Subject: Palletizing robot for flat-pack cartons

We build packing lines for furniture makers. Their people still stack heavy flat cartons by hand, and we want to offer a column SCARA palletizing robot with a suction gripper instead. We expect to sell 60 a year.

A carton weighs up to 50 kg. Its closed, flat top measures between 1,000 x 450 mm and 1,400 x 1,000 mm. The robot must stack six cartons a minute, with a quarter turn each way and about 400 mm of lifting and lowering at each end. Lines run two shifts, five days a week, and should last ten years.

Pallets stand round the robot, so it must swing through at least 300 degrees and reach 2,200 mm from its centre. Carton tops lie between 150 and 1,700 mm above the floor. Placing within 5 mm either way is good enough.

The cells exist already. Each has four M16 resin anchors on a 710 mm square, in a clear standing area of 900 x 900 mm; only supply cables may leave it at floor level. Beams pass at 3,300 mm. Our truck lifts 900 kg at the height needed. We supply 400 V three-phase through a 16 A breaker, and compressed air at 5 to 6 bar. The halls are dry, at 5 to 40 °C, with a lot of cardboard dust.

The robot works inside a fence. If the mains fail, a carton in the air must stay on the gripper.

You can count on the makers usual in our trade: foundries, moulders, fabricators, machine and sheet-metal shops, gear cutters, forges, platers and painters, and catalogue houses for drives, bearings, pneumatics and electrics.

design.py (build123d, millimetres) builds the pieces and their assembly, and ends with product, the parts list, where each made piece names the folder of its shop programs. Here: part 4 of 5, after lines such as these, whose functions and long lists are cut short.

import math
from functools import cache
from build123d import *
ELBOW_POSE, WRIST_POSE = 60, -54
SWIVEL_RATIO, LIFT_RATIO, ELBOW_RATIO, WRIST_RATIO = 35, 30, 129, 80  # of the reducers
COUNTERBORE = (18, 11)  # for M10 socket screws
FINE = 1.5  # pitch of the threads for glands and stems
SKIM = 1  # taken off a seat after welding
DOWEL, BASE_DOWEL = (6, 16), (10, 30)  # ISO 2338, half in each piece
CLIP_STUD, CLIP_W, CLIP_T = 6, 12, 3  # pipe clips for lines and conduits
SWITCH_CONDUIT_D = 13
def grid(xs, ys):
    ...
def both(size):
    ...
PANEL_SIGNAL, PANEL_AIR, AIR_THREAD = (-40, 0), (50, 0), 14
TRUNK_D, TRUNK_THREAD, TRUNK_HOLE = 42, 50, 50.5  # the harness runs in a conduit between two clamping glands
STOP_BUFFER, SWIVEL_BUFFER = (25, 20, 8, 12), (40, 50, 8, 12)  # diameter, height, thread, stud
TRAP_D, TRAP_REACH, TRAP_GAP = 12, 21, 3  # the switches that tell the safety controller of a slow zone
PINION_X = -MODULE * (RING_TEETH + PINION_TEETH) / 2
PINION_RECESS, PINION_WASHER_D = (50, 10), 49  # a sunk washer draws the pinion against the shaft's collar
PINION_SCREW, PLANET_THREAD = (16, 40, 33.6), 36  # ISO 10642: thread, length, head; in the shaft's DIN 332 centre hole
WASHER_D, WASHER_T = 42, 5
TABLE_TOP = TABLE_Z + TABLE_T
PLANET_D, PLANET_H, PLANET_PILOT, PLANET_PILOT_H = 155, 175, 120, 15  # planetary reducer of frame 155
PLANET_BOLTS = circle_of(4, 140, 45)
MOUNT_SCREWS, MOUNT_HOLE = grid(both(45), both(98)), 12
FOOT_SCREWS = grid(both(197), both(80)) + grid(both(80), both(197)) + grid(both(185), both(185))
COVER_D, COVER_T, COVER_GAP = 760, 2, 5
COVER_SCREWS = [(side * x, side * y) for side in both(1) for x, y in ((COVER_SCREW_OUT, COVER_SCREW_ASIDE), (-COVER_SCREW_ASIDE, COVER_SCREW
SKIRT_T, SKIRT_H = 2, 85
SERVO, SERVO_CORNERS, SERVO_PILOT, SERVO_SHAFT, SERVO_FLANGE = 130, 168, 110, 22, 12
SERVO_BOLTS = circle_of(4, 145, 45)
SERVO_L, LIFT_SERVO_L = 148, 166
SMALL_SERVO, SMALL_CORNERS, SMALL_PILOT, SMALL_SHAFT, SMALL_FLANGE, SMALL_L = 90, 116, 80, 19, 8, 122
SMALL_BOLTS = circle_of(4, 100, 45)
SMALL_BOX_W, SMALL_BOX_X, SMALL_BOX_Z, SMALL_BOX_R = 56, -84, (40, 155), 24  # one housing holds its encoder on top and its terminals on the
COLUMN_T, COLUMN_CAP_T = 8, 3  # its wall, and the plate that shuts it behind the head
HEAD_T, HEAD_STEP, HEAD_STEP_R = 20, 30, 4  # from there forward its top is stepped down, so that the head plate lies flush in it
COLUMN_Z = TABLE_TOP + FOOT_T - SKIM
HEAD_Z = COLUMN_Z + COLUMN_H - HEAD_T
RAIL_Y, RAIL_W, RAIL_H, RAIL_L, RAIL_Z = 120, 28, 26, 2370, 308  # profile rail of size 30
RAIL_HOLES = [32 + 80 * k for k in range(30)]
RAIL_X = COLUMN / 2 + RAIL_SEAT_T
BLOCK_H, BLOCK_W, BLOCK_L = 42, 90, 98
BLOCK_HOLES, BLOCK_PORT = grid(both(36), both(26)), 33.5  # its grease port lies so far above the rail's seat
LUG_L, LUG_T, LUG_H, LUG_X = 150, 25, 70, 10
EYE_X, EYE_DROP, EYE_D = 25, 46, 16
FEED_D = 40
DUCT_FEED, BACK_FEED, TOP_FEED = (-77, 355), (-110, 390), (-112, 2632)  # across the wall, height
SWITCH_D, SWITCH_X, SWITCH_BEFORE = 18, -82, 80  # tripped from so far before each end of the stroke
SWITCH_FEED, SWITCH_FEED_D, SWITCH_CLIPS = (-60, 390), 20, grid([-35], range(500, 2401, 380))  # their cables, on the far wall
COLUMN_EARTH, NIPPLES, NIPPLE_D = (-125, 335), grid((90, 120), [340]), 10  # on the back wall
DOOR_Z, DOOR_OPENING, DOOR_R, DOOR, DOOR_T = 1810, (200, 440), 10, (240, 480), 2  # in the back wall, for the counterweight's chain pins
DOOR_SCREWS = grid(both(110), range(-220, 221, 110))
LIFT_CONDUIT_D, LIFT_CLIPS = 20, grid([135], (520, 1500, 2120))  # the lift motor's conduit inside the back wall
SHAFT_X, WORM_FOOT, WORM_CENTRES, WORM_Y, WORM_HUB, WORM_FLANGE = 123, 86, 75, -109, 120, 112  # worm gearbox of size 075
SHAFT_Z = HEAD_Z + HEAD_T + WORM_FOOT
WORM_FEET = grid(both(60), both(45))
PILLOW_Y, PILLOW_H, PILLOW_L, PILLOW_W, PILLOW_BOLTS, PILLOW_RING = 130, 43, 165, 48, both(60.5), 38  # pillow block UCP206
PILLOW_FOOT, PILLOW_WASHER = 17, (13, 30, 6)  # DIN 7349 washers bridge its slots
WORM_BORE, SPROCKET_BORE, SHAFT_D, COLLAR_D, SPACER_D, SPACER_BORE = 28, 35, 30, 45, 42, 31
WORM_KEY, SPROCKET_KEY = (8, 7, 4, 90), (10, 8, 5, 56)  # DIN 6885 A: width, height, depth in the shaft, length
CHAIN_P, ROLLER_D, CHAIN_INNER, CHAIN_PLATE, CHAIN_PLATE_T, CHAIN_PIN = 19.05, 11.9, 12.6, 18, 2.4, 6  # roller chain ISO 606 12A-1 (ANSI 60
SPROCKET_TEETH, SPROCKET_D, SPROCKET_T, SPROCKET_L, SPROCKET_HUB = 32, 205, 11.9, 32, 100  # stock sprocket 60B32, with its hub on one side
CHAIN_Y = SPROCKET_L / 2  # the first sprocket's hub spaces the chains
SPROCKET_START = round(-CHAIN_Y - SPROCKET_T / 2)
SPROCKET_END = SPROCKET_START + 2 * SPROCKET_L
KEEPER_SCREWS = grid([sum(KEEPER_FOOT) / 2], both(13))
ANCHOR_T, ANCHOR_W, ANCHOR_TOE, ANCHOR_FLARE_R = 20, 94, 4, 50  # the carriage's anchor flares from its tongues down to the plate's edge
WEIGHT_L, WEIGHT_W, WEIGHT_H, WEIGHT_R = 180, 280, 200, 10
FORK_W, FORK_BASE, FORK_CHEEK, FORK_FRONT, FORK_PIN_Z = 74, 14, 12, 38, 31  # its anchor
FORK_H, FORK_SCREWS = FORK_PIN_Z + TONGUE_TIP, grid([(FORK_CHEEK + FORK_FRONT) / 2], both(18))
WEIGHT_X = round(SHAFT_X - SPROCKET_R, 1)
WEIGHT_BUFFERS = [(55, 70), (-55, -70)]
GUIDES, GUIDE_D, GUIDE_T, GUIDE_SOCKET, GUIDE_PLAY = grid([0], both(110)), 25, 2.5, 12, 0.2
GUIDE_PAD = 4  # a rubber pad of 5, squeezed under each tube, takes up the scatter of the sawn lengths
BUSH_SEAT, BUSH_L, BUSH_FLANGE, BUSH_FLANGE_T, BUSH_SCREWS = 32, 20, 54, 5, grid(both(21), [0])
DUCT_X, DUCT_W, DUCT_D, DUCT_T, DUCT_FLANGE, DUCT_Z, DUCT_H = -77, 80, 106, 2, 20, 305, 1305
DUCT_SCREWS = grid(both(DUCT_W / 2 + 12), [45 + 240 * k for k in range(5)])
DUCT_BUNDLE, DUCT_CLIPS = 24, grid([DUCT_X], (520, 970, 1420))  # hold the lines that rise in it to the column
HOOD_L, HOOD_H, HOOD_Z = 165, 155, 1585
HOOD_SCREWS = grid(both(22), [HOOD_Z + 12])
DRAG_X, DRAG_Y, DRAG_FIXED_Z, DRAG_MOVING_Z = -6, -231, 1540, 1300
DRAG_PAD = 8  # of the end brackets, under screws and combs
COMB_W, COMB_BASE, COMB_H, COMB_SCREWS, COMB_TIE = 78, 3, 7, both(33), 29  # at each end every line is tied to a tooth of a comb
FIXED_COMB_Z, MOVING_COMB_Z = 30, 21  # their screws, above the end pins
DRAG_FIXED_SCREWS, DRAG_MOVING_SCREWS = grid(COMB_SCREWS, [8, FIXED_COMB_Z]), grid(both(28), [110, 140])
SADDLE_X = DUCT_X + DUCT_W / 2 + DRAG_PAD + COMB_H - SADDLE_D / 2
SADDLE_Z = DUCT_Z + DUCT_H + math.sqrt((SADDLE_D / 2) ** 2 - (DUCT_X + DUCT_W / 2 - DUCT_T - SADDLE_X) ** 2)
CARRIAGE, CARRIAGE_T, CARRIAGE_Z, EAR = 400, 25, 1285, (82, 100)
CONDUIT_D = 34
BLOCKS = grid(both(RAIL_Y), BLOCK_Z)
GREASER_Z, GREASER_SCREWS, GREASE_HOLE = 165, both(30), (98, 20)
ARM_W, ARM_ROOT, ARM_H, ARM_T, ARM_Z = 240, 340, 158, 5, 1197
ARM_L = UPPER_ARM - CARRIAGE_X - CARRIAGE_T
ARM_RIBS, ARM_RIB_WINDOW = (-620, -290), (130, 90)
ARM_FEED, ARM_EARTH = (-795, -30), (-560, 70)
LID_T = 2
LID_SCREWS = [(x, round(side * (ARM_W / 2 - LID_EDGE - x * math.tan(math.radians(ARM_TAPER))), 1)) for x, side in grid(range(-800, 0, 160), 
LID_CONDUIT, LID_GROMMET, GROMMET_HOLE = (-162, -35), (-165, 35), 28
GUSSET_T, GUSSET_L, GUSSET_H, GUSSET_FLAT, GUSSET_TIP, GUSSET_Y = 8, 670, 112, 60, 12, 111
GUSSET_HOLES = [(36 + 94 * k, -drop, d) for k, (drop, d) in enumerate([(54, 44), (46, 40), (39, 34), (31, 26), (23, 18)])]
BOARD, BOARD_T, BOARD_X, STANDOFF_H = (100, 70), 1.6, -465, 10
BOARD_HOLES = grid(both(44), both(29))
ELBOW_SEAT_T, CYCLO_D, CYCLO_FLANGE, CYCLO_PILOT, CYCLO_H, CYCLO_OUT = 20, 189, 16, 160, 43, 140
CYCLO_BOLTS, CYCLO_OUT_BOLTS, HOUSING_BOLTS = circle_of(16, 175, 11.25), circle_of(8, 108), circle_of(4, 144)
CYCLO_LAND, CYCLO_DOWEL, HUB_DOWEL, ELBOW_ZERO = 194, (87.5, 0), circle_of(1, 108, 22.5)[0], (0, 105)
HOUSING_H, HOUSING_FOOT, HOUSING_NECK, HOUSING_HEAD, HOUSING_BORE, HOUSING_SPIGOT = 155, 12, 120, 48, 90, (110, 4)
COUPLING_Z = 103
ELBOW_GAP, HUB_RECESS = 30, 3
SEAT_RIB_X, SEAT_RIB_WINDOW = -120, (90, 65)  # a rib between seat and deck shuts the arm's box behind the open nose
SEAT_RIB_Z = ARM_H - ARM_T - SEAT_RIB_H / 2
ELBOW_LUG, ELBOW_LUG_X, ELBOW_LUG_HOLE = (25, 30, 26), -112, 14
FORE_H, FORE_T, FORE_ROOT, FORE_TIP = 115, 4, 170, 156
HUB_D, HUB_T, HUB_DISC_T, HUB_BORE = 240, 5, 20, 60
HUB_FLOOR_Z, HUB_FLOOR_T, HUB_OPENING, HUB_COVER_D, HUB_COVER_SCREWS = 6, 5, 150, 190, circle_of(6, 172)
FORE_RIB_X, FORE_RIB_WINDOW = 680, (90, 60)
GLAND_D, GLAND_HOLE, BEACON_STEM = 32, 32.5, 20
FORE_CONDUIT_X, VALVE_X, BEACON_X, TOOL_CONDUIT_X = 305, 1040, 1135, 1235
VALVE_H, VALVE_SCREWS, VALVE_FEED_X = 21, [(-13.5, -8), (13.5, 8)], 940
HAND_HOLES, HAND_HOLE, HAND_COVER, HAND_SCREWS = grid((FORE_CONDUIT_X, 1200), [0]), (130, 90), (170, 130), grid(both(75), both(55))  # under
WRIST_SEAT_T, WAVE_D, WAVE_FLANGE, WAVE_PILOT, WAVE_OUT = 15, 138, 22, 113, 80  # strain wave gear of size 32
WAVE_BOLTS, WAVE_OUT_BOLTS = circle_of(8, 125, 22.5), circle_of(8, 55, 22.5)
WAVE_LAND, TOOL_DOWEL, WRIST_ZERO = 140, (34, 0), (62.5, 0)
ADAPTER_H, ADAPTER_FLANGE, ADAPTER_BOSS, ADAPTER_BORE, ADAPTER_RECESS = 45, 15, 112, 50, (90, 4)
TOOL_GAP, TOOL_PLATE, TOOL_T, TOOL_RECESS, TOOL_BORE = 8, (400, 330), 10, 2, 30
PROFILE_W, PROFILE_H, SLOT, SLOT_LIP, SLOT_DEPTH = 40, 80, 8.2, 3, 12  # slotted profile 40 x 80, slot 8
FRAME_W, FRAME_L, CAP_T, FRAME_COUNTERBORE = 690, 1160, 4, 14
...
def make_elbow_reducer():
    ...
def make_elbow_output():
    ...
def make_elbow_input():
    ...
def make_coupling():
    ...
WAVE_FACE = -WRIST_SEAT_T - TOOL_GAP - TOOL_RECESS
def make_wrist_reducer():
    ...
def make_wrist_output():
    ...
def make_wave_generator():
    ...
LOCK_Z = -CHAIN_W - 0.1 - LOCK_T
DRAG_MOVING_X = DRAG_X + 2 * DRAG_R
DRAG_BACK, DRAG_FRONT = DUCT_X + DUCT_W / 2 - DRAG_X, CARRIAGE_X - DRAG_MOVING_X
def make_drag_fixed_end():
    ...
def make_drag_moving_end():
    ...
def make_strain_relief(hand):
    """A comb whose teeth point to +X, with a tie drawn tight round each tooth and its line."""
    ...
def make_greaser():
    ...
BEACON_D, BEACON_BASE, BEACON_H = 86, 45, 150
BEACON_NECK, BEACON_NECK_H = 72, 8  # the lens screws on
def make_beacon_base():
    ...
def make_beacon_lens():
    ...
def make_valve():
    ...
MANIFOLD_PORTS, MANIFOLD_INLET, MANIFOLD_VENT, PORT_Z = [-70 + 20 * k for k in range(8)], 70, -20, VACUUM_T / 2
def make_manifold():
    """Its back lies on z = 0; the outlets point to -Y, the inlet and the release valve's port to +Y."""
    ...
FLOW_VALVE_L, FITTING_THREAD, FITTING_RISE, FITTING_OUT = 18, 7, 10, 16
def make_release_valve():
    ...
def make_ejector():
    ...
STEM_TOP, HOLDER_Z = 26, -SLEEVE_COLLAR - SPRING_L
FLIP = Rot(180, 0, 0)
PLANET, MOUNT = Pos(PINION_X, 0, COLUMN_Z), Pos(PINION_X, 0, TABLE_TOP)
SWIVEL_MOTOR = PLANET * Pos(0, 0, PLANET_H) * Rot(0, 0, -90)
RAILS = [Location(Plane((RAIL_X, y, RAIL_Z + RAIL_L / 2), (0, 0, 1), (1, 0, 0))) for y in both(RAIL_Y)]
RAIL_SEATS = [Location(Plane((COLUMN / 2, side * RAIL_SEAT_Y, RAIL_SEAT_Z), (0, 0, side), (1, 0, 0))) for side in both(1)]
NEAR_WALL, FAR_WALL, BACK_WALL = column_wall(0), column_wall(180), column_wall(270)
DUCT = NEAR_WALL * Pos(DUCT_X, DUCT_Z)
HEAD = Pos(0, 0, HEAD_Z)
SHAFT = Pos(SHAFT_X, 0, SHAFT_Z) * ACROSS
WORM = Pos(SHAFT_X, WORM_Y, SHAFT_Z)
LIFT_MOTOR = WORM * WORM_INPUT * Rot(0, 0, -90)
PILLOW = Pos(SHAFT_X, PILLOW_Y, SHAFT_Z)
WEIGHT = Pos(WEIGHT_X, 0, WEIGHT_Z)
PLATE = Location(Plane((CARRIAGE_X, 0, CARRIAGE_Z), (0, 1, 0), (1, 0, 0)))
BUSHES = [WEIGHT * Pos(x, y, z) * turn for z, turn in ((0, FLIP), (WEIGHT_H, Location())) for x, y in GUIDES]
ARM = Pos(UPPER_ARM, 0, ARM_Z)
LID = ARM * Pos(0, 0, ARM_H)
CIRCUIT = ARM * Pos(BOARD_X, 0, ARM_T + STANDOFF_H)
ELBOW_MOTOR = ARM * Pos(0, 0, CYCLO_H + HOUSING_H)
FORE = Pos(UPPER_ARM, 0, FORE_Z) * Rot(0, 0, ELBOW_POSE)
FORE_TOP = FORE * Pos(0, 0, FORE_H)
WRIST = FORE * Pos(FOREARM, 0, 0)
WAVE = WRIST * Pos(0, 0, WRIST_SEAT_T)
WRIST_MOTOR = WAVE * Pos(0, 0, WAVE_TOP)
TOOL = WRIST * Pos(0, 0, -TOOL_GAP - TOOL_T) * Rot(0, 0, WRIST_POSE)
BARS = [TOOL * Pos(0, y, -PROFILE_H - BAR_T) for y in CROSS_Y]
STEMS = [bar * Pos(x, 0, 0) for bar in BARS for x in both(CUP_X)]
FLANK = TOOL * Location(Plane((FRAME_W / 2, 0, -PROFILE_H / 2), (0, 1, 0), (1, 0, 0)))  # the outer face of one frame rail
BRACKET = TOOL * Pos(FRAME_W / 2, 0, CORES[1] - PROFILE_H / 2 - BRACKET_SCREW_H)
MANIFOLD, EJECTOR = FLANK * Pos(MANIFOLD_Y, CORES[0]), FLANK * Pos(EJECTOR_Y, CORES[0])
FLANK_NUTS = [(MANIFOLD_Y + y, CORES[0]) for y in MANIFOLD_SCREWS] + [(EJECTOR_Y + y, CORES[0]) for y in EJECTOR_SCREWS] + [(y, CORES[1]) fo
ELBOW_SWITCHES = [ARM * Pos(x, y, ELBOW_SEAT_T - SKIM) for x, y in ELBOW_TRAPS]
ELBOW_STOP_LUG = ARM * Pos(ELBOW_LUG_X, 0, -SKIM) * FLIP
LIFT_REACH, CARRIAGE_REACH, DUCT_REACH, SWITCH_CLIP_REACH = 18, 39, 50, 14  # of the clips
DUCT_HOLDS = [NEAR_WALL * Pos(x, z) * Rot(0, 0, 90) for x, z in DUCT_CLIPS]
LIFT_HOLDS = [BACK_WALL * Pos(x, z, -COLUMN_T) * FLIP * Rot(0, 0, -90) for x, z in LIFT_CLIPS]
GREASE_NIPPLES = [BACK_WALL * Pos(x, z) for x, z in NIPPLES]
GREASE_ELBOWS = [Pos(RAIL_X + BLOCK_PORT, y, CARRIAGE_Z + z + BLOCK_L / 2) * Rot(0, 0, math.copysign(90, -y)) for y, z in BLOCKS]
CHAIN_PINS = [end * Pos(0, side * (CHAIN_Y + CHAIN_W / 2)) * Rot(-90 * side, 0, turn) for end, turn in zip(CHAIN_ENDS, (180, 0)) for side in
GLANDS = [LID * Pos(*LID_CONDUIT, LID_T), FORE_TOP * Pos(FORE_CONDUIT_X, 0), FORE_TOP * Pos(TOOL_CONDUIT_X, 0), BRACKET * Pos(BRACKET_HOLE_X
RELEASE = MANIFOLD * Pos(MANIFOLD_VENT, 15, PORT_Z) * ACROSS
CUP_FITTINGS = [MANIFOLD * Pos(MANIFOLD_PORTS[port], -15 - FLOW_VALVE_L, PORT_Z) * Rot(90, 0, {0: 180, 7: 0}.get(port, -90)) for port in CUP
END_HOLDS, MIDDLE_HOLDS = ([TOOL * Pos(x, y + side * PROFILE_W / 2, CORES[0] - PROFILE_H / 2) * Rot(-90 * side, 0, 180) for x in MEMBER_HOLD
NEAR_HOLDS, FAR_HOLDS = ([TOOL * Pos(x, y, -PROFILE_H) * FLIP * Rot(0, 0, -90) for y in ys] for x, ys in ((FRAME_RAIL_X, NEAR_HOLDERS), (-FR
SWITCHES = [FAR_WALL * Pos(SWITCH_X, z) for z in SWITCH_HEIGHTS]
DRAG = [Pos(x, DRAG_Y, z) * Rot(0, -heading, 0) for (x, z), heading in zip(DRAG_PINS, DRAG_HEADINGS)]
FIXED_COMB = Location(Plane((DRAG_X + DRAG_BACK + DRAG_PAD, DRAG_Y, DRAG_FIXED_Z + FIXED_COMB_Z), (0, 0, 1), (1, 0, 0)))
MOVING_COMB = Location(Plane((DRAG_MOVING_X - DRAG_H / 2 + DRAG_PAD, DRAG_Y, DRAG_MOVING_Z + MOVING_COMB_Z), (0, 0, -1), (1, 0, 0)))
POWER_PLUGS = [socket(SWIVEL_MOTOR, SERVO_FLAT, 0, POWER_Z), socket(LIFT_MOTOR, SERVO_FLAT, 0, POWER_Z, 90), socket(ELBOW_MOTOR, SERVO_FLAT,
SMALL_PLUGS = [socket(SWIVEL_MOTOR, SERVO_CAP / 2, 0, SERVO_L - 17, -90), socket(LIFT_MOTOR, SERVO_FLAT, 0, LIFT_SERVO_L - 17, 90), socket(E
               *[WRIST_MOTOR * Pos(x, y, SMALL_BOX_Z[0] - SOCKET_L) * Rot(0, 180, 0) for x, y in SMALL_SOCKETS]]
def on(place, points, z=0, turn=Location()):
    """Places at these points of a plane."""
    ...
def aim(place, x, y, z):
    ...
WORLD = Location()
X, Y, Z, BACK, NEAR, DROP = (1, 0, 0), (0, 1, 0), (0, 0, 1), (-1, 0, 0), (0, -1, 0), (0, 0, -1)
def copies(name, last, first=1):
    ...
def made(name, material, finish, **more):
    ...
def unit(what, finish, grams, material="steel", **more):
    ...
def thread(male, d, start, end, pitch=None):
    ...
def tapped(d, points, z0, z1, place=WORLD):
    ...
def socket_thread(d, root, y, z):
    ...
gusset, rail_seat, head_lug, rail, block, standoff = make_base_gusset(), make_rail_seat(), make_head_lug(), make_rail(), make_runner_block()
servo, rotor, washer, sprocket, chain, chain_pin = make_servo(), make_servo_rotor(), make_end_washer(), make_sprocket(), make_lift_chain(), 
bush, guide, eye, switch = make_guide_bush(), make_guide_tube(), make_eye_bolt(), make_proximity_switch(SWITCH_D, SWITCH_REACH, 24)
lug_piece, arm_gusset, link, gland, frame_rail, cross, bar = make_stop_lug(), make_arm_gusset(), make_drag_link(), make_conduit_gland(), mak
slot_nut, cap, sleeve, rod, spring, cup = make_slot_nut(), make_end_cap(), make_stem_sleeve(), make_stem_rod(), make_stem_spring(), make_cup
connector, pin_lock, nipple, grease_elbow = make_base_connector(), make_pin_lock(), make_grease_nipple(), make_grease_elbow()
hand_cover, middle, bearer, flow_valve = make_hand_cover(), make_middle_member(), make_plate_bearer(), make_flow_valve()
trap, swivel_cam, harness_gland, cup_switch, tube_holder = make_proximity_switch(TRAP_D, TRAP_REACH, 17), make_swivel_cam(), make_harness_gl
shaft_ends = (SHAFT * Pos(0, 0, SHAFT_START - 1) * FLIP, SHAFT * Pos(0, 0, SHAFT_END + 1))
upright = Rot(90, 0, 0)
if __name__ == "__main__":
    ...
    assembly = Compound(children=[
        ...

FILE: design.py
        MOUNT * make_reducer_plate(),  # Reducer plate-1

        *[p * make_cap_screw(10, 25) for p in on(PLANET, MOUNT_SCREWS, -COUNTERBORE[1])],  # Mount screw
        PLANET * make_swivel_reducer(),  # Swivel reducer-1
        PLANET * make_swivel_output(),  # Swivel output-1
        PLANET * Rot(0, 0, -90) * make_swivel_input(),  # Swivel input-1
        *[p * make_cap_screw(10, 35) for p in on(MOUNT, PLANET_BOLTS, 0, FLIP)],  # Reducer screw
        Pos(PINION_X, 0, PINION_Z) * make_pinion(),  # Pinion-1
        Pos(PINION_X, 0, PINION_Z + PINION_RECESS[1]) * FLIP * make_pinion_washer(),  # Pinion washer-1
        Pos(PINION_X, 0, PINION_Z) * FLIP * make_countersunk_screw(*PINION_SCREW),  # Pinion screw-1
        *[p * washer for p in shaft_ends],  # End washer
        *[p * Pos(0, 0, WASHER_T) * make_cap_screw(10, 25) for p in shaft_ends],  # End screw
        *[p * servo for p in (SWIVEL_MOTOR, ELBOW_MOTOR)],  # Servo
        *[p * rotor for p in (SWIVEL_MOTOR, ELBOW_MOTOR)],  # Servo rotor
        *[p * make_cap_screw(8, 25) for motor in (SWIVEL_MOTOR, LIFT_MOTOR, ELBOW_MOTOR) for p in on(motor, SERVO_BOLTS, SERVO_FLANGE)],  # Servo screw
        *[p * make_plug(22) for p in POWER_PLUGS],  # Power plug
        *[p * make_plug(12) for p in SMALL_PLUGS],  # Small plug
        Pos(0, 0, COLUMN_Z) * make_cover_top(),  # Cover top-1
        Pos(0, 0, COLUMN_Z - SKIRT_H) * Rot(0, 0, 180) * make_cover_skirt(),  # Cover skirt-1
        *[p * make_button_screw(5, 12) for p in on(WORLD, COVER_SCREWS, COLUMN_Z + COVER_T)],  # Cover screw
        Pos(0, 0, TABLE_TOP - SKIM) * make_column_foot(),  # Column foot-1
        *[p * make_cap_screw(10, 25) for p in on(WORLD, FOOT_SCREWS, COLUMN_Z - COUNTERBORE[1])],  # Foot screw
        Pos(0, 0, COLUMN_Z) * make_column(),  # Column-1
        HEAD * Pos(0, 0, HEAD_T - COLUMN_CAP_T) * make_column_cap(),  # Column cap-1
        BACK_WALL * Pos(0, DOOR_Z) * make_column_door(),  # Column door-1
        *[p * make_button_screw(5, 8) for p in on(BACK_WALL * Pos(0, DOOR_Z), DOOR_SCREWS, DOOR_T)],  # Door screw
        *[p * make_clip(LIFT_CONDUIT_D, LIFT_REACH) for p in LIFT_HOLDS],  # Riser clip
        *[p * nipple for p in GREASE_NIPPLES],  # Grease nipple
        *[p * rail_seat for p in RAIL_SEATS],  # Rail seat
        *[Pos(LUG_X, y, HEAD_Z) * head_lug for y in both(LUG_Y)],  # Head lug
        *[p * rail for p in RAILS],  # Rail
        *[p * make_cap_screw(8, 25) for place in RAILS for p in on(place, grid([z - RAIL_L / 2 for z in RAIL_HOLES], [0]), RAIL_H - 12)],  # Rail screw
        *[p * Pos(0, HEAD_Z - EYE_DROP) * eye for p in (NEAR_WALL * Pos(EYE_X, 0), FAR_WALL * Pos(-EYE_X, 0))],  # Eye bolt
        *[p * make_grommet(FEED_D, COLUMN_T) for p in (NEAR_WALL * Pos(*DUCT_FEED), NEAR_WALL * Pos(*TOP_FEED), BACK_WALL * Pos(*BACK_FEED))],  # Grommet
        FAR_WALL * Pos(*SWITCH_FEED) * make_grommet(SWITCH_FEED_D, COLUMN_T),  # Switch grommet-1
        *[p * switch for p in SWITCHES],  # Limit switch
        DUCT * make_duct(),  # Duct-1
        DUCT * make_duct_back(),  # Duct back-1
        Pos(SADDLE_X, DRAG_Y, SADDLE_Z) * ACROSS * make_duct_saddle(),  # Duct saddle-1
        *[p * make_clip(DUCT_BUNDLE, DUCT_REACH) for p in DUCT_HOLDS],  # Duct clip
        *[p * make_button_screw(5, 8) for p in on(DUCT, DUCT_SCREWS, DUCT_T)],  # Duct screw
        NEAR_WALL * Pos(DUCT_X, HOOD_Z, DUCT_D) * make_duct_hood(),  # Duct hood-1
        *[p * make_button_screw(4, 8) for p in on(NEAR_WALL * Pos(DUCT_X, 0), HOOD_SCREWS, DUCT_D + DUCT_T)],  # Hood screw
        *[p * make_nut(4, 9, 3.5) for p in on(NEAR_WALL * Pos(DUCT_X, 0), HOOD_SCREWS, DUCT_D - DUCT_T, FLIP)],  # Weld nut
        *[p * make_ring(12, GUIDE_D, GUIDE_PAD) for p in on(Pos(WEIGHT_X, 0), GUIDES, GUIDE_Z - GUIDE_PAD)],  # Tube pad
        *[p * guide for p in on(Pos(WEIGHT_X, 0), GUIDES, GUIDE_Z)],  # Guide tube
        HEAD * make_head_plate(),  # Head plate-1
        *[p * make_cap_screw(12, 40) for p in on(HEAD, HEAD_SCREWS, HEAD_T)],  # Head screw
        WORM * make_worm_gearbox(),  # Worm gearbox-1
        WORM * Pos(WORM_FOOT + 3, 0, WORM_CENTRES) * Rot(0, 90, 0) * make_stud(62, 7),  # Worm cap-1
        WORM * ACROSS * make_worm_wheel(),  # Worm wheel-1
        LIFT_MOTOR * make_worm(),  # Worm-1
        *[p * make_cap_screw(10, 25) for p in on(Pos(SHAFT_X, WORM_Y, HEAD_Z), WORM_FEET, 11, FLIP)],  # Gearbox screw
        LIFT_MOTOR * make_lift_servo(),  # Lift servo-1
        LIFT_MOTOR * make_lift_rotor(),  # Lift rotor-1
        SHAFT * make_lift_shaft(),  # Lift shaft-1
        SHAFT * Pos(WORM_BORE / 2 - WORM_KEY[2], 0, WORM_Y) * make_key(*WORM_KEY),  # Gearbox key-1
        SHAFT * Pos(SPROCKET_BORE / 2 - SPROCKET_KEY[2], 0, SPROCKET_START + SPROCKET_L) * make_key(*SPROCKET_KEY),  # Sprocket key-1
        *[SHAFT * Pos(0, 0, SPROCKET_START + k * SPROCKET_L) * sprocket for k in range(2)],  # Sprocket
        SHAFT * Pos(0, 0, SPROCKET_END) * make_shaft_spacer(),  # Shaft spacer-1
        Pos(SHAFT_X, PILLOW_Y, HEAD_Z + HEAD_T) * make_bearing_riser(),  # Bearing riser-1
        PILLOW * make_pillow_block(),  # Pillow block-1
        PILLOW * ACROSS * make_pillow_ring(),  # Pillow ring-1
        *[p * make_ring(*PILLOW_WASHER) for p in on(PILLOW, grid(PILLOW_BOLTS, [0]), PILLOW_FOOT - PILLOW_H)],  # Pillow washer
        *[p * make_cap_screw(12, 80) for p in on(PILLOW, grid(PILLOW_BOLTS, [0]), PILLOW_FOOT + PILLOW_WASHER[2] - PILLOW_H)],  # Pillow screw
        *[Pos(SHAFT_X, y, SHAFT_Z) * upright * chain for y in both(CHAIN_Y)],  # Lift chain
        Pos(SHAFT_X, 0, SHAFT_Z) * upright * make_chain_keeper(),  # Chain keeper-1
        *[p * make_cap_screw(8, 40) for p in on(HEAD * Pos(SHAFT_X, 0), KEEPER_SCREWS, 0, FLIP)],  # Keeper screw
        PLATE * Pos(0, CARRIAGE / 2, -ANCHOR_T) * make_chain_anchor(),  # Chain anchor-1
        *[p * chain_pin for p in CHAIN_PINS],  # Chain pin
        *[p * Pos(0, 0, LOCK_Z) * pin_lock for p in CHAIN_PINS],  # Pin lock
        WEIGHT * make_weight_block(),  # Weight block-1
        WEIGHT * Pos(0, 0, WEIGHT_H) * make_weight_anchor(),  # Weight anchor-1
        *[p * make_cap_screw(10, 30) for p in on(WEIGHT, FORK_SCREWS, WEIGHT_H + FORK_BASE)],  # Anchor screw
        *[p * Pos(0, 0, -BUSH_L) * bush for p in BUSHES],  # Guide bush
        *[p * make_button_screw(5, 12) for place in BUSHES for p in on(place, BUSH_SCREWS, BUSH_FLANGE_T)],  # Bush screw
        *[p * make_buffer(40, 50, 10, 18) for p in on(WEIGHT, WEIGHT_BUFFERS, WEIGHT_H)],  # Weight buffer
        Pos(DRAG_X, DRAG_Y, DRAG_FIXED_Z) * make_drag_fixed_end(),  # Drag fixed end-1
        *[p * link for p in DRAG],  # Drag link
        Pos(DRAG_MOVING_X, DRAG_Y, DRAG_MOVING_Z) * make_drag_moving_end(),  # Drag moving end-1
        FIXED_COMB * make_strain_relief(-1),  # Fixed strain relief-1
        MOVING_COMB * make_strain_relief(1),  # Moving strain relief-1
        *[FIXED_COMB * Pos(z - FIXED_COMB_Z, -y, COMB_BASE * (z == FIXED_COMB_Z)) * make_button_screw(5, 20) for y, z in DRAG_FIXED_SCREWS],  # Drag screw
        *[p * make_button_screw(5, 20) for p in on(PLATE, EAR_SCREWS, -6, FLIP)],  # Drag screw
        *[Pos(DRAG_X + DRAG_BACK - DUCT_T, DRAG_Y + y, DRAG_FIXED_Z + z) * Rot(0, -90, 0) * make_lock_nut(5, 8, 4.7, 6.2) for y, z in DRAG_FIXED_SCREWS],  # Drag nut
        *[p * make_button_screw(5, 20) for p in on(MOVING_COMB, grid([0], COMB_SCREWS), COMB_BASE)],  # Drag screw
        *[p * make_lock_nut(5, 8, 4.7, 6.2) for p in on(MOVING_COMB, grid([0], COMB_SCREWS), -DRAG_PAD, FLIP)],  # Drag nut
        *[Location(Plane((RAIL_X, y, CARRIAGE_Z + z), (0, 0, 1), (1, 0, 0))) * block for y, z in BLOCKS],  # Runner block
        *[p * grease_elbow for p in GREASE_ELBOWS],  # Grease elbow
        PLATE * make_carriage_plate(),  # Carriage plate-1
        *[p * make_cap_screw(10, 25) for p in on(PLATE, BLOCK_SCREWS, CARRIAGE_T - 11)],  # Block screw
        PLATE * Pos(0, GREASER_Z, CARRIAGE_T) * make_greaser(),  # Grease distributor-1
        *[p * make_button_screw(5, 25) for p in on(PLATE, grid(GREASER_SCREWS, [GREASER_Z]), CARRIAGE_T + 14)],  # Distributor screw
        PLATE * CARRIAGE_CLIP * make_clip(CONDUIT_D, CARRIAGE_REACH),  # Conduit clip-1
        ARM * Pos(GUSSET_HOLES[0][0] - ARM_L, -GUSSET_Y - GUSSET_T / 2, GUSSET_HOLES[0][1]) * upright * make_grommet(GUSSET_HOLES[0][2], GUSSET_T),  # Gusset grommet-1
        ARM * make_arm_wall(),  # Arm wall-1
        ARM * make_arm_floor(),  # Arm floor-1
        ARM * Pos(*ARM_FEED) * FLIP * make_grommet(FEED_D, ARM_T),  # Arm grommet-1
        ARM * Pos(0, 0, -SKIM) * make_elbow_seat(),  # Elbow seat-1
        ELBOW_STOP_LUG * make_elbow_lug(),  # Elbow lug-1
        *[ELBOW_STOP_LUG * Pos(0, side * ELBOW_LUG[1] / 2, ELBOW_LUG_HOLE) * Rot(-90 * side, 0, 0) * make_buffer(*STOP_BUFFER) for side in (1, -1)],  # Stop buffer
        *[p * trap for p in ELBOW_SWITCHES],  # Elbow switch
        ARM * Location(Plane((ARM_RIBS[0], 0, ARM_H / 2), Y, X)) * make_root_rib(),  # Root rib-1
        ARM * Location(Plane((ARM_RIBS[1], 0, ARM_H / 2), Y, X)) * make_nose_rib(),  # Nose rib-1
        ARM * Location(Plane((SEAT_RIB_X, 0, SEAT_RIB_Z), Y, X)) * make_seat_rib(),  # Seat rib-1
        ARM * Pos(0, 0, ARM_H - ARM_T) * make_arm_deck(),  # Arm deck-1
        *[ARM * Pos(-ARM_L, y + GUSSET_T / 2, 0) * upright * arm_gusset for y in both(GUSSET_Y)],  # Arm gusset
        LID * make_arm_lid(),  # Arm lid-1
        *[p * make_button_screw(5, 8) for p in on(LID, LID_SCREWS, LID_T)],  # Lid screw
        LID * Pos(*LID_GROMMET, LID_T) * make_grommet(GROMMET_HOLE, LID_T),  # Lid grommet-1
        *[p * standoff for p in on(CIRCUIT, BOARD_HOLES, -STANDOFF_H)],  # Standoff
        CIRCUIT * make_junction_board(),  # Junction board-1
        *[p * make_button_screw(3, 6) for p in on(CIRCUIT, BOARD_HOLES, BOARD_T)],  # Board screw
        *[p * gland for p in GLANDS],  # Conduit gland
        *[p * Pos(0, 0, -wall) * FLIP * make_nut(GLAND_D, 38, 6) for p, wall in zip(GLANDS, (LID_T, FORE_T, FORE_T, BRACKET_T))],  # Gland nut
        ARM * make_elbow_reducer(),  # Elbow reducer-1
        ARM * Rot(0, 0, ELBOW_POSE) * make_elbow_output(),  # Elbow output-1
        ARM * make_elbow_input(),  # Elbow input-1
        *[p * make_cap_screw(8, 35) for p in on(ARM, CYCLO_BOLTS, -CYCLO_FLANGE, FLIP)],  # Elbow case screw
        *[p * Pos(0, 0, -DOWEL[1] / 2) * make_dowel(*DOWEL) for p in (ARM * Pos(*CYCLO_DOWEL), FORE_TOP * Pos(*HUB_DOWEL, -HUB_RECESS), TOOL * Pos(*TOOL_DOWEL, TOOL_T - TOOL_RECESS))],  # Dowel
        ARM * Pos(0, 0, COUPLING_Z) * make_coupling(),  # Coupling-1
        ARM * Pos(0, 0, CYCLO_H) * make_elbow_housing(),  # Elbow housing-1
        *[p * make_cap_screw(8, 25) for p in on(ARM, HOUSING_BOLTS, CYCLO_H + HOUSING_FOOT)],  # Housing screw
        FORE * make_hub_ring(),  # Hub ring-1
        FORE_TOP * Pos(0, 0, -HUB_DISC_T) * make_hub_disc(),  # Hub disc-1
        FORE_TOP * make_elbow_cam(),  # Elbow cam-1
        FORE * Pos(0, 0, HUB_FLOOR_Z) * make_hub_floor(),  # Hub floor-1
        *[p * make_cap_screw(12, 35) for p in on(FORE_TOP, CYCLO_OUT_BOLTS, -HUB_DISC_T, FLIP)],  # Hub screw
        FORE * Pos(0, 0, HUB_FLOOR_Z - LID_T) * make_hub_cover(),  # Hub cover-1
        *[p * make_button_screw(5, 8) for p in on(FORE, HUB_COVER_SCREWS, HUB_FLOOR_Z - LID_T, FLIP)],  # Hub cover screw
        FORE * make_forearm_wall(),  # Forearm wall-1
        FORE * make_forearm_bottom(),  # Forearm bottom-1
        FORE_TOP * Pos(0, 0, -FORE_T) * make_forearm_top(),  # Forearm top-1
        FORE * Location(Plane((FORE_RIB_X - FORE_T, 0, FORE_H / 2), (0, 1, 0), (1, 0, 0))) * make_forearm_rib(),  # Forearm rib-1
        *[p * hand_cover for p in on(FORE, HAND_HOLES, -LID_T)],  # Hand cover
        *[p * make_button_screw(5, 8) for p in on(FORE, HAND_THREADS, -LID_T, FLIP)],  # Hand cover screw
        WRIST * Pos(0, 0, SKIM) * make_wrist_seat(),  # Wrist seat-1
        FORE_TOP * Pos(BEACON_X, 0) * make_beacon_base(),  # Beacon base-1
        FORE_TOP * Pos(BEACON_X, 0, BEACON_BASE) * make_beacon_lens(),  # Beacon lens-1
        FORE_TOP * Pos(VALVE_X, 0) * make_valve(),  # Valve-1
        *[p * make_cap_screw(4, 25) for p in on(FORE_TOP * Pos(VALVE_X, 0), VALVE_SCREWS, VALVE_H)],  # Valve screw
        FORE_TOP * Pos(VALVE_FEED_X, 0) * make_grommet(GROMMET_HOLE, FORE_T),  # Valve grommet-1
        WAVE * make_wrist_reducer(),  # Wrist reducer-1
        WAVE * Rot(0, 0, WRIST_POSE) * make_wrist_output(),  # Wrist output-1
        WAVE * make_wave_generator(),  # Wave generator-1
        WAVE * Pos(0, 0, WAVE_FLANGE) * make_wrist_adapter(),  # Wrist adapter-1
        *[p * make_cap_screw(6, 50) for p in on(WAVE, WAVE_BOLTS, WAVE_FLANGE + ADAPTER_FLANGE)],  # Wrist case screw
        WRIST_MOTOR * make_wrist_servo(),  # Wrist servo-1
        WRIST_MOTOR * make_wrist_rotor(),  # Wrist rotor-1
        *[p * make_cap_screw(6, 20) for p in on(WRIST_MOTOR, SMALL_BOLTS, SMALL_FLANGE)],  # Wrist servo screw
        TOOL * make_tool_plate(),  # Tool plate-1
        *[p * make_cap_screw(10, 20) for p in on(TOOL, WAVE_OUT_BOLTS, 0, FLIP)],  # Flange screw
        *[p * make_button_screw(8, 20) for p in on(TOOL, TOOL_SCREWS, TOOL_T)],  # Tool screw
        *[TOOL * Rot(0, 0, turn) * Pos(FRAME_RAIL_X, 0, -PROFILE_H / 2) * Rot(0, 0, 90) * frame_rail for turn in (0, 180)],  # Frame rail
        *[TOOL * Pos(0, y, -PROFILE_H / 2) * cross for y in CROSS_Y[::3]],  # Cross member
        *[TOOL * Rot(0, 0, turn) * Pos(0, CROSS_Y[1], -PROFILE_H / 2) * middle for turn in (0, 180)],  # Middle member
        *[TOOL * Pos(x, 0, -PROFILE_H / 2) * Rot(0, 0, 90) * bearer for x in both(BEARER_X)],  # Plate bearer
        *[TOOL * Rot(0, 0, turn) * Pos(FRAME_W / 2 - SLOT_DEPTH, y, z - PROFILE_H / 2) * Rot(0, 90, 0) * make_cap_screw(8, 45) for turn in (0, 180) for y, z in grid(CROSS_Y, CORES)],  # Frame screw
        *[TOOL * Rot(0, 0, turn) * Pos(x, CROSS_Y[1] - PROFILE_W / 2 + SLOT_DEPTH, z - PROFILE_H / 2) * upright * make_cap_screw(8, 45) for turn in (0, 180) for x, z in grid(both(BEARER_X), CORES)],  # Frame screw

        *[TOOL * Pos(x, side * FRAME_L / 2, -PROFILE_H / 2) * Rot(-90 * side, 0, 0) * cap for side, x in grid(both(1), both(FRAME_RAIL_X))],  # End cap
        *[p * slot_nut for p in on(TOOL, MEMBER_SCREWS)],  # Slot nut
        *[p * Pos(x, 0, BAR_T) * FLIP * slot_nut for p in BARS for x in BAR_SCREWS[1:3]],  # Slot nut
        *[p * Pos(x, 0, BAR_T) * FLIP * Rot(0, 0, 90) * slot_nut for p in BARS for x in both(FRAME_RAIL_X)],  # Slot nut
        *[p * slot_nut for p in on(FLANK, FLANK_NUTS)],  # Slot nut
        *[p * slot_nut for p in on(TOOL, BEARER_SCREWS, turn=Rot(0, 0, 90))],  # Slot nut
        *[p * bar for p in BARS],  # Cup bar
        *[p * Pos(x, 0, 0) * FLIP * make_cap_screw(8, 20) for p in BARS for x in BAR_SCREWS],  # Bar screw
        BRACKET * make_conduit_bracket(),  # Conduit bracket-1
        *[p * make_button_screw(8, 16) for p in on(FLANK, FLANK_NUTS[4:], BRACKET_T)],  # Bracket screw
        MANIFOLD * make_manifold(),  # Manifold-1
        *[MANIFOLD * Pos(x, -15, PORT_Z) * upright * flow_valve for x in MANIFOLD_PORTS],  # Flow valve
        *[p * cup_switch for p in CUP_FITTINGS],  # Cup switch
        *[p * tube_holder for p in END_HOLDS + MIDDLE_HOLDS + NEAR_HOLDS + FAR_HOLDS],  # Tube holder
        RELEASE * make_release_valve(),  # Release valve-1
        EJECTOR * make_ejector(),  # Ejector-1
        *[p * make_button_screw(8, 30) for p in on(FLANK, FLANK_NUTS[:4], VACUUM_T)],  # Vacuum screw
        *[p * sleeve for p in STEMS],  # Stem sleeve
        *[p * Pos(0, 0, BAR_T) * make_nut(STEM_D, 24, 8) for p in STEMS],  # Stem nut
        *[p * rod for p in STEMS],  # Stem rod
        *[p * Pos(0, 0, HOLDER_Z) * spring for p in STEMS],  # Stem spring
        *[p * Pos(0, 0, HOLDER_Z - HOLDER_H) * cup for p in STEMS],  # Suction cup
    ])

    STEEL, SHEET, ALLOY = "mild steel S235", "steel DC01", "aluminium 6061-T6"
    BLACK, CREAM, ORANGE, BLUE, BRIGHT, DARK = "#151518 paint", "#ebe6d4 paint", "#ee7a16 paint", "#1c3478 paint", "zinc steel", "blackened steel"
    CASE, SILVER, RUBBER, PLASTIC, EARTH = "#24252b paint", "#c4c7cc paint", "black rubber", "black plastic", "#9db81e plastic"
    RING, PLANETARY = "four-point slewing bearing 503 x 342 x 56, outer gear m5 z99, with lip seals", f"planetary reducer, frame 155, {SWIVEL_RATIO}:1, 600 N m, shaft 40 k6 with key and M16 centre hole, taper roller bearings for 14 kN"
    WORM_BOX = f"worm gearbox, size 075, {LIFT_RATIO}:1, 230 N m, 460 N m at a start"
    CYCLOID = f"cycloidal reducer, size 80N, {ELBOW_RATIO}:1, 784 N m, with seals and main bearings for 2150 N m"
    STRAIN = f"strain wave reducer, size 32, {WRIST_RATIO}:1, 118 N m, with cross-roller bearing"
    MOTOR = "AC servo motor, frame 130, 400 V 1.5 kW, 4.8 N m, 3000 rpm, 24 V spring-applied brake 10 N m, absolute encoder"
    BRAKED = "AC servo motor, frame 130, 400 V 1.8 kW, 8.6 N m, 2000 rpm, 24 V spring-applied brake 16 N m, absolute encoder"
    SMALL = "AC servo motor, frame 90, 400 V 0.75 kW, 2.4 N m, 3000 rpm, 24 V spring-applied brake 2.5 N m, absolute encoder"
    GUIDEWAY, CHAIN, CARRIER = "linear guideway, size 30, with flange blocks", "roller chain ISO 606 12A-1 (ANSI 60), 127 links, 31 kN, matched pair, with connecting pins", "drag chain 42 x 79, pitch 80, R 105, with end brackets"
    PILLOW_UNIT, COMPENSATOR, BEACON = "pillow block ball bearing UCP206", "level compensator M16 x 1.5, stroke 40, with its spring", "LED beacon 24 V 3 W"
    FORE_X, TOOL_X, TOOL_Y = aim(FORE, *X), aim(TOOL, *X), aim(TOOL, *Y)
    TOOL_BACK, TOOL_NEAR = aim(TOOL, *BACK), aim(TOOL, *NEAR)
    TURNS_A_MM = 360 / (SPROCKET_TEETH * CHAIN_P)
    # Screws are tightened to their torque with medium threadlocker, but for the earth screws, which sit on bare metal
    SCREWS = {"Anchor washer": "ISO7089 M16", "Anchor nut": "ISO4032 M16", "Bush screw": "ISO7380 M5x12", "Stem nut": "ISO4035 M16x1.5",
              "Outer ring screw": "ISO4017 M12x65", "Inner ring screw": "ISO4762 M12x60", "Reducer screw": "ISO4762 M10x35", "End screw": "ISO4762 M10x25", "Servo screw": "ISO4762 M8x25",
              "Cover screw": "ISO7380 M5x12", "Rail screw": "ISO4762 M8x25", "Duct screw": "ISO7380 M5x8", "Hood screw": "ISO7380 M4x8", "Head screw": "ISO4762 M12x40",
              "Gearbox screw": "ISO4762 M10x25", "Pillow screw": "ISO4762 M12x80", "Anchor screw": "ISO4762 M10x30", "Drag screw": "ISO7380 M5x20", "Block screw": "ISO4762 M10x25",
              "Distributor screw": "ISO7380 M5x25", "Lid screw": "ISO7380 M5x8", "Board screw": "ISO7380 M3x6", "Elbow case screw": "ISO4762 M8x35", "Housing screw": "ISO4762 M8x25",
              "Hub screw": "ISO4762 M12x35", "Hub cover screw": "ISO7380 M5x8", "Valve screw": "ISO4762 M4x25", "Wrist case screw": "ISO4762 M6x50", "Wrist servo screw": "ISO4762 M6x20",
              "Flange screw": "ISO4762 M10x20", "Tool screw": "ISO7380 M8x20", "Frame screw": "ISO4762 M8x45", "Bar screw": "ISO4762 M8x20", "Bracket screw": "ISO7380 M8x16",
              "Vacuum screw": "ISO7380 M8x30", "Keeper screw": "ISO4762 M8x40", "Drag nut": "ISO7040 M5", "Pin lock": "DIN6799 5", "Earth screw": "ISO7380 M5x6",
              "Panel screw": "ISO7380 M5x10", "Mount screw": "ISO4762 M10x25", "Foot screw": "ISO4762 M10x25", "Door screw": "ISO7380 M5x8", "Hand cover screw": "ISO7380 M5x8",
              "Dowel": "ISO2338 {}x{}".format(*DOWEL), "Base dowel": "ISO2338 {}x{}".format(*BASE_DOWEL)}
    product = {
        "name": "Column SCARA palletizing robot",
        "yearly": 60,
        "pieces": {
            **made("Floor plate", STEEL, BLACK), **made("Drum", STEEL, BLACK), **made("Base gusset", STEEL, BLACK), **made("Bearing seat", STEEL, BLACK), **made("Stop lug", STEEL, BLACK),
            **made("Harness tray", SHEET, BLACK), **made("Connector boss", STEEL, BLACK), **made("Hatch frame", STEEL, BLACK), **made("Connector panel", SHEET, BLACK),
            **made("Reducer plate", STEEL, CREAM), **made("Column foot", STEEL, CREAM), **made("Column door", SHEET, CREAM),
            **made("Turntable", STEEL, CREAM), **made("Pinion", "alloy steel 42CrMo4", DARK), **made("End washer", "steel C45", BRIGHT),
            **made("Cover top", SHEET, CREAM), **made("Cover skirt", SHEET, CREAM), **made("Column", STEEL, CREAM), **made("Rail seat", STEEL, CREAM), **made("Head lug", STEEL, CREAM),
            **made("Duct", SHEET, CREAM), **made("Duct back", SHEET, CREAM), **made("Duct hood", SHEET, CREAM),
            **made("Guide tube", STEEL, "steel"), **made("Head plate", STEEL, CREAM), **made("Bearing riser", STEEL, CREAM),
            **made("Lift shaft", "steel C45", DARK), **made("Shaft spacer", STEEL, DARK), **made("Chain anchor", STEEL, ORANGE),
            **made("Weight block", STEEL, BLACK), **made("Weight anchor", "steel C45", DARK), **made("Guide bush", "acetal (POM)", "white plastic"),
            **made("Chain keeper", "acetal (POM)", PLASTIC),
            **made("Carriage plate", STEEL, ORANGE), **made("Arm wall", STEEL, ORANGE), **made("Arm floor", STEEL, ORANGE), **made("Elbow seat", STEEL, ORANGE),
            **made("Root rib", STEEL, ORANGE), **made("Nose rib", STEEL, ORANGE), **made("Arm deck", STEEL, ORANGE), **made("Arm gusset", STEEL, ORANGE), **made("Arm lid", SHEET, ORANGE),
            **made("Junction board", "FR4", "green plastic"), **made("Elbow housing", ALLOY, BLUE),
            **made("Hub ring", STEEL, ORANGE), **made("Hub disc", STEEL, ORANGE), **made("Hub floor", STEEL, ORANGE), **made("Hub cover", SHEET, ORANGE),
            **made("Forearm wall", STEEL, ORANGE), **made("Forearm bottom", STEEL, ORANGE), **made("Forearm top", STEEL, ORANGE), **made("Forearm rib", STEEL, ORANGE),
            **made("Wrist seat", STEEL, ORANGE), **made("Wrist adapter", ALLOY, "aluminium"), **made("Tool plate", ALLOY, "aluminium"),
            **made("Frame rail", "aluminium 6063-T6", "aluminium"), **made("Cross member", "aluminium 6063-T6", "aluminium"), **made("Cup bar", ALLOY, "aluminium"),
            **made("Middle member", "aluminium 6063-T6", "aluminium"), **made("Plate bearer", "aluminium 6063-T6", "aluminium"),
            **made("Column cap", STEEL, CREAM), **made("Swivel cam", STEEL, CREAM), **made("Duct saddle", STEEL, CREAM),
            **made("Harness bracket", STEEL, BLACK), **made("Pinion washer", "steel C45", BRIGHT), **made("Elbow lug", STEEL, ORANGE), **made("Elbow cam", STEEL, ORANGE),
            **made("Hand cover", SHEET, ORANGE), **made("Conduit bracket", STEEL, BRIGHT), **made("Seat rib", STEEL, ORANGE),
            **{name: {"bought": size} for name, size in SCREWS.items()},
            **{name: {"bought": SCREWS[name], "finish": DARK} for name in ("Rail screw", "Block screw", "Bar screw", "Servo screw", "Cover screw", "Anchor nut", "Anchor screw", "Head screw")},
            "Anchor stud": unit("chemical anchor stud M16, as far as it stands out of the floor", DARK, 75, threads=[thread(True, 16, (0, 0, 0), (0, 0, -48))]),
            **{name: unit(what, PLASTIC, 260, "aluminium", threads=[thread(True, 50, (0, 0, 0), (0, 0, -20), FINE)]) for name, what in (
                ("Base connector", "keyed panel connector M50 with gasket, 26 pins, 630 V 20 A"), ("Signal connector", "keyed panel connector M50 with gasket, 52 shielded pins, 50 V 5 A"))},
            "Air inlet": unit("bulkhead push-in union 8, M14 x 1", BRIGHT, 30, "brass", threads=[thread(True, AIR_THREAD, (0, 0, 0), (0, 0, -18), 1)]),
            **{name: unit(f"hinged pipe clip {bore}, stud M6", PLASTIC, bore, "PA6", threads=[thread(True, CLIP_STUD, (0, 0, 0), (0, 0, -5))])
               for name, bore in (("Switch clip", SWITCH_CONDUIT_D), ("Duct clip", DUCT_BUNDLE), ("Riser clip", LIFT_CONDUIT_D), ("Conduit clip", CONDUIT_D))},
            "Harness gland": unit("swivel gland M50 x 1.5 for corrugated conduit 42, with strain-relief insert for 14 lines", PLASTIC, 95, "PA6",
                                  threads=[thread(True, TRUNK_THREAD, (0, 0, 0), (0, 0, -TRUNK_NECK), FINE)]),
            "Pinion screw": unit("countersunk socket screw ISO 10642 M{} x {}, 10.9".format(*PINION_SCREW), DARK, 80,
                                 threads=[thread(True, PINION_SCREW[0], (0, 0, -PINION_RECESS[1]), (0, 0, -PINION_SCREW[1]))]),
            "Gusset grommet": unit("conduit grommet, hole 44, wall 8", RUBBER, 10, "rubber"),
            "Grease nipple": unit("bulkhead grease nipple M10 x 1 with tube union", BRIGHT, 12, threads=[thread(True, NIPPLE_D, (0, 0, 0), (0, 0, -7), 1)]),
            "Grease elbow": unit("swivel elbow M6 for grease tube 4", BRIGHT, 14, "brass", threads=[thread(True, 6, (0, 0, 0), (0, 0, -5))]),
            **{name: unit("inductive proximity switch M12 x 1, flush, 24 V PNP, normally closed, range 6", BRIGHT, 30, "brass", threads=[thread(True, TRAP_D, (0, 0, 0), (0, 0, -TRAP_REACH), 1)])
               for name in ("Swivel switch", "Elbow switch")},
            "Connector nut": unit("ring nut M50 x 1.5", BRIGHT, 60, threads=[thread(False, 50, (0, 0, 0), (0, 0, 8), FINE)]),
            "Stop buffer": unit("polyurethane buffer 25 x 20, 90 Shore A, stud M8, 25 J", RUBBER, 22, threads=[thread(True, 8, (0, 0, 0), (0, 0, -12))]),
            "Swivel buffer": unit("polyurethane buffer 40 x 50, stud M8, 200 J", RUBBER, 100, threads=[thread(True, 8, (0, 0, 0), (0, 0, -12))]),
            "Tube pad": unit("rubber washer 12 x 25 x 5, NBR", RUBBER, 2, "rubber"),
            "Earth terminal": unit("ring terminal M5 for earth wire 2.5 mm2", BRIGHT, 2, "copper"),
            "Weld nut": unit("weld nut DIN 929 M4", "steel", 1.2, threads=[thread(False, 4, (0, 0, 0), (0, 0, 3.5))]),
            "Slewing outer ring": unit(RING, "steel", 16500),
            "Slewing inner ring": unit(RING, "steel", 14500),
            "Swivel reducer": unit(PLANETARY, SILVER, 10000, threads=tapped(8, SERVO_BOLTS, PLANET_H, PLANET_H - 20) + tapped(10, PLANET_BOLTS, 0, 20)),
            "Swivel output": unit(PLANETARY, "steel", 6000, threads=tapped(PINION_SCREW[0], [(0, 0)], PLANET_END, PLANET_END + PLANET_THREAD)),
            "Swivel input": unit(PLANETARY, "steel", 700),
            "Servo": unit(MOTOR, CASE, 5900, threads=[socket_thread(22, SERVO_FLAT, 0, POWER_Z), socket_thread(12, SERVO_CAP / 2, 0, SERVO_L - 17)]),
            "Servo rotor": unit(MOTOR, "steel", 2100),
            "Lift servo": unit(BRAKED, CASE, 6600, threads=[socket_thread(22, SERVO_FLAT, 0, POWER_Z), socket_thread(12, SERVO_FLAT, 0, LIFT_SERVO_L - 17)]),
            "Lift rotor": unit(BRAKED, "steel", 2600),
            "Wrist servo": unit(SMALL, CASE, 3200, threads=[thread(True, 12, (x, y, SMALL_BOX_Z[0] - SOCKET_L), (x, y, SMALL_BOX_Z[0] - 1), 1) for x, y in SMALL_SOCKETS]),
            "Wrist rotor": unit(SMALL, "steel", 800),
            "Power plug": unit("keyed angle plug, size 14S, 6 pins, 630 V 20 A", PLASTIC, 90, "aluminium", threads=[thread(False, 22, (0, 0, -9), (0, 0, 0), 1)]),
            "Small plug": unit("keyed angle plug M12, 6 pins 630 V 8 A or 8 signal pins", PLASTIC, 25, "PA6", threads=[thread(False, 12, (0, 0, -9), (0, 0, 0), 1)]),
            "Rail": unit(GUIDEWAY, "steel", 10600),
            "Runner block": unit(GUIDEWAY, "steel", 1160, threads=tapped(10, [(x, y) for y, x in BLOCK_HOLES], BLOCK_H, BLOCK_H - 16)
                                 + [thread(False, 6, (BLOCK_L / 2, 0, BLOCK_PORT), (BLOCK_L / 2 - 8, 0, BLOCK_PORT))]),
            "Eye bolt": unit("swivelling lifting eye M16, grade 10, 1.5 t in any direction", BRIGHT, 300, threads=[thread(True, EYE_D, (0, 0, 0), (0, 0, -27))]),
            "Grommet": unit("open grommet, hole 40, wall 8", RUBBER, 8, "rubber"),
            "Arm grommet": unit("open grommet, hole 40, wall 5", RUBBER, 8, "rubber"),
            "Switch grommet": unit("open grommet, hole 20, wall 8", RUBBER, 3, "rubber"),
            "Lid grommet": unit("open grommet, hole 28, wall 2", RUBBER, 4, "rubber"),
            "Valve grommet": unit("open grommet, hole 28, wall 4", RUBBER, 4, "rubber"),
            "Limit switch": unit("inductive proximity switch M18 x 1, 24 V, normally closed, range 8", BRIGHT, 70, "brass", threads=[thread(True, SWITCH_D, (0, 0, 0), (0, 0, -SWITCH_REACH), 1)]),
            "Weight buffer": unit("polyurethane buffer 40 x 50, stud M10", RUBBER, 100, threads=[thread(True, 10, (0, 0, 0), (0, 0, -18))]),
            "Worm gearbox": unit(WORM_BOX, SILVER, 5000, "aluminium", threads=tapped(10, WORM_FEET, -WORM_FOOT, 20 - WORM_FOOT) + tapped(8, SERVO_BOLTS, 0, -14, WORM_INPUT)),
            "Worm cap": unit(WORM_BOX, RUBBER, 30),
            "Worm wheel": unit(WORM_BOX, "#6b5a3c paint", 2900, "phosphor bronze"),
            "Worm": unit(WORM_BOX, "steel", 1100),
            "Gearbox key": unit("parallel key DIN 6885 A {0} x {1} x {3}".format(*WORM_KEY), "steel", 38),
            "Sprocket key": unit("parallel key DIN 6885 A {0} x {1} x {3}".format(*SPROCKET_KEY), "steel", 34),
            "Sprocket": unit("stock sprocket 60B32 for chain 12A-1, C45 with hardened teeth, bore 35 H7 with keyway", DARK, 3800),
            "Pillow block": unit(PILLOW_UNIT, "#2c3a3c paint", 1000, "cast iron"),
            "Pillow ring": unit(PILLOW_UNIT, "steel", 270),
            "Pillow washer": unit("heavy washer DIN 7349 M12, 13 x 30 x 6", BRIGHT, 27),
            "Lift chain": unit(CHAIN, DARK, 3600),
            "Chain pin": unit(CHAIN, DARK, 6),
            "Drag fixed end": unit(CARRIER, PLASTIC, 80, "PA6-GF30"),
            "Drag link": unit(CARRIER, PLASTIC, 120, "PA6-GF30"),
            "Drag moving end": unit(CARRIER, PLASTIC, 130, "PA6-GF30"),
            **{f"{end} strain relief": unit("strain-relief comb 78 for the drag chain, with eight cable ties", PLASTIC, 16, "PA6") for end in ("Fixed", "Moving")},
            "Grease distributor": unit("four-way grease distributor", BRIGHT, 110, "brass"),
            "Standoff": unit("hexagon spacer M3 x 10, male and female", "brass", 2, "brass", threads=[thread(True, 3, (0, 0, 0), (0, 0, -ARM_T)), thread(False, 3, (0, 0, STANDOFF_H), (0, 0, 3))]),
            "Conduit gland": unit("gland M32 x 1.5 for corrugated conduit 34", PLASTIC, 20, "PA6", threads=[thread(True, GLAND_D, (0, 0, 0), (0, 0, -12), FINE)]),
            "Gland nut": unit("lock nut M32 x 1.5", PLASTIC, 5, "PA6", threads=[thread(False, GLAND_D, (0, 0, 0), (0, 0, 6), FINE)]),
            "Elbow reducer": unit(CYCLOID, "steel", 3900, threads=tapped(8, HOUSING_BOLTS, CYCLO_H, CYCLO_H - 16)),
            "Elbow output": unit(CYCLOID, "steel", 5000, threads=tapped(12, CYCLO_OUT_BOLTS, CYCLO_FACE, CYCLO_FACE + 24)),
            "Elbow input": unit(CYCLOID, "steel", 800),
            "Coupling": unit("jaw coupling 55 x 78, keyed bores 22, 60 N m", "aluminium", 420, "aluminium"),
            "Wrist reducer": unit(STRAIN, "steel", 1900),
            "Wrist output": unit(STRAIN, "steel", 800, threads=tapped(10, WAVE_OUT_BOLTS, WAVE_FACE, WAVE_FACE + 16)),
            "Wave generator": unit(STRAIN, "steel", 500),
            "Beacon base": unit(BEACON, "#ddd8d0 plastic", 150, "ABS", threads=[thread(True, BEACON_STEM, (0, 0, 0), (0, 0, -12), FINE),
                                                                                 thread(True, BEACON_NECK, (0, 0, BEACON_BASE), (0, 0, BEACON_BASE + BEACON_NECK_H), FINE)]),
            "Beacon lens": unit(BEACON, "#d4142e plastic", 110, "PC", threads=[thread(False, BEACON_NECK, (0, 0, 0), (0, 0, BEACON_NECK_H), FINE)]),
            "Valve": unit("3/2 solenoid air valve 24 V 3 W, normally open, 8 bar, push-in 8", "aluminium", 120, "aluminium"),
            "Ejector": unit("multi-stage vacuum ejector, 200 l/min free and 30 at 0.6 bar, with filter, check valve and 24 V vacuum switch", CASE, 240, "aluminium"),
            "Manifold": unit("vacuum manifold, eight outlets M10 x 1", "aluminium", 280, "aluminium",
                             threads=[thread(False, 10, (x, side * 15, PORT_Z), (x, side * 6, PORT_Z), 1) for x, side in [(MANIFOLD_VENT, 1), *grid(MANIFOLD_PORTS, [-1])]]),
            "Flow valve": unit("self-closing vacuum flow valve M10 x 1, bleed 0.7, leaks 4 l/min when shut", BRIGHT, 12, "aluminium",
                               threads=[thread(True, 10, (0, 0, 0), (0, 0, -FITTING_THREAD), 1), thread(False, 10, (0, 0, FLOW_VALVE_L), (0, 0, FLOW_VALVE_L - FITTING_THREAD - 2), 1)]),
            "Cup switch": unit("vacuum switch 24 V, normally open, set to 0.6 bar, on a swivel elbow M10 x 1, push-in 6", BRIGHT, 35, "brass",
                               threads=[thread(True, 10, (0, 0, 0), (0, 0, -FITTING_THREAD), 1)]),
            "Tube holder": unit("snap-in clip for slot 8, for four tubes 6", "#c4c7cc plastic", 5, "PA6"),
            "Release valve": unit("2/2 solenoid vent valve 24 V 3 W, normally closed, orifice 4, M10 x 1", BRIGHT, 60, "brass", threads=[thread(True, 10, (0, 0, 0), (0, 0, -8), 1)]),
            "Slot nut": unit("slot nut M8 for slot 8", BRIGHT, 16, threads=[thread(False, 8, (0, 0, -SLOT_LIP), (0, 0, -11))]),
            "End cap": unit("end cap for profile 40 x 80", PLASTIC, 13, "PA6"),
            "Stem sleeve": unit(COMPENSATOR, BRIGHT, 50, threads=[thread(True, STEM_D, (0, 0, 0), (0, 0, STEM_TOP), FINE)]),
            "Stem rod": unit(COMPENSATOR, BRIGHT, 170, threads=[thread(True, 10, (0, 0, HOLDER_Z - HOLDER_H), (0, 0, HOLDER_Z - HOLDER_H - 9))]),
            "Stem spring": unit(COMPENSATOR, BRIGHT, 12, "spring steel"),
            "Suction cup": unit("bellows suction cup 105, silicone on an aluminium plate, M10", "#eceae6 plastic", 130, "silicone", threads=[thread(False, 10, (0, 0, 0), (0, 0, -15))]),
        },
        "bodies": {
            "base": ["Floor plate-1"],
            "column": ["Slewing inner ring-1", *copies("Inner ring screw", 24), "Turntable-1", "Stop lug-2", *copies("Swivel buffer", 2), "Earth terminal-2", "Earth screw-2",
                       "Column cap-1", *copies("Swivel cam", 2), "Switch grommet-1", *copies("Switch clip", 9, 4), "Duct saddle-1", *copies("Duct clip", 3), "Fixed strain relief-1",
                       "Harness gland-2", "Connector nut-4", *copies("Base dowel", 3), "Reducer plate-1", *copies("Mount screw", 4), "Column foot-1", *copies("Foot screw", 12),
                       "Column door-1", *copies("Door screw", 10), *copies("Riser clip", 3), *copies("Grease nipple", 2),
                       "Swivel reducer-1", *copies("Reducer screw", 4), "Servo-1", *copies("Servo screw", 8),
                       *copies("Power plug", 2), *copies("Small plug", 2), "Cover top-1", "Cover skirt-1", *copies("Cover screw", 6), "Column-1", *copies("Rail seat", 2),
                       *copies("Head lug", 2), *copies("Rail", 2), *copies("Rail screw", 60), *copies("Eye bolt", 2), *copies("Grommet", 3), *copies("Limit switch", 2), "Duct-1", "Duct back-1",
                       *copies("Duct screw", 10), "Duct hood-1", *copies("Hood screw", 2), *copies("Tube pad", 2), *copies("Guide tube", 2), "Head plate-1", *copies("Head screw", 4), *copies("Weld nut", 2),
                       "Worm gearbox-1", "Worm cap-1", *copies("Gearbox screw", 4), "Lift servo-1", "Bearing riser-1", "Pillow block-1", *copies("Pillow washer", 2), *copies("Pillow screw", 2), *copies("Lift chain", 2),
                       "Chain keeper-1", *copies("Keeper screw", 2), "Drag fixed end-1", *copies("Drag screw", 4), *copies("Drag nut", 4)],
            "pinion": ["Swivel output-1", "Pinion-1", "Pinion washer-1", "Pinion screw-1"],
            "swivel rotor": ["Servo rotor-1", "Swivel input-1"],
            "lift shaft": ["Lift shaft-1", "Worm wheel-1", "Gearbox key-1", "Sprocket key-1", *copies("Sprocket", 2), "Shaft spacer-1", "Pillow ring-1", *copies("End washer", 2), *copies("End screw", 2)],
            "lift rotor": ["Lift rotor-1", "Worm-1"],
            "counterweight": ["Weight block-1", *copies("Guide bush", 4), *copies("Bush screw", 8), *copies("Weight buffer", 2), "Weight anchor-1", *copies("Anchor screw", 2),
                              *copies("Chain pin", 4, 3), *copies("Pin lock", 4, 3)],
            "upper arm": ["Carriage plate-1", *copies("Runner block", 4), *copies("Block screw", 16), "Chain anchor-1", *copies("Chain pin", 2), "Drag moving end-1",
                          *copies("Pin lock", 2), *copies("Stop lug", 4, 3), *copies("Stop buffer", 4), "Earth terminal-3", "Earth screw-3",
                          *copies("Grease elbow", 4), "Conduit clip-1", "Gusset grommet-1", "Dowel-1", "Elbow lug-1", *copies("Elbow switch", 2), "Moving strain relief-1", *copies("Drag nut", 6, 5),
                          *copies("Drag screw", 10, 5), "Grease distributor-1", *copies("Distributor screw", 2), "Arm wall-1", "Arm floor-1", "Elbow seat-1", "Root rib-1", "Nose rib-1", "Seat rib-1", "Arm deck-1",
                          *copies("Arm gusset", 2), "Arm lid-1", *copies("Lid screw", 10), "Lid grommet-1", "Arm grommet-1", *copies("Standoff", 4), "Junction board-1", *copies("Board screw", 4),
                          "Conduit gland-1", "Gland nut-1", "Elbow reducer-1", *copies("Elbow case screw", 16), "Elbow housing-1", *copies("Housing screw", 4), "Servo-2",
                          *copies("Servo screw", 12, 9), "Power plug-3", "Small plug-3"],
            "elbow rotor": ["Servo rotor-2", "Coupling-1", "Elbow input-1"],
            "forearm": ["Elbow output-1", "Hub ring-1", "Hub disc-1", "Elbow cam-1", "Hub floor-1", *copies("Hub screw", 8), "Hub cover-1", *copies("Hub cover screw", 6), "Forearm wall-1", "Forearm bottom-1",
                        "Forearm top-1", "Forearm rib-1", "Wrist seat-1", "Beacon base-1", "Beacon lens-1", "Valve-1", *copies("Valve screw", 2), "Valve grommet-1", *copies("Conduit gland", 3, 2),
                        "Wrist reducer-1", "Wrist adapter-1", *copies("Wrist case screw", 8), "Wrist servo-1", *copies("Wrist servo screw", 4), *copies("Small plug", 5, 4),
                        "Earth terminal-4", "Earth screw-4", "Dowel-2", *copies("Gland nut", 3, 2), *copies("Hand cover", 2), *copies("Hand cover screw", 8)],
            "wrist rotor": ["Wrist rotor-1", "Wave generator-1"],
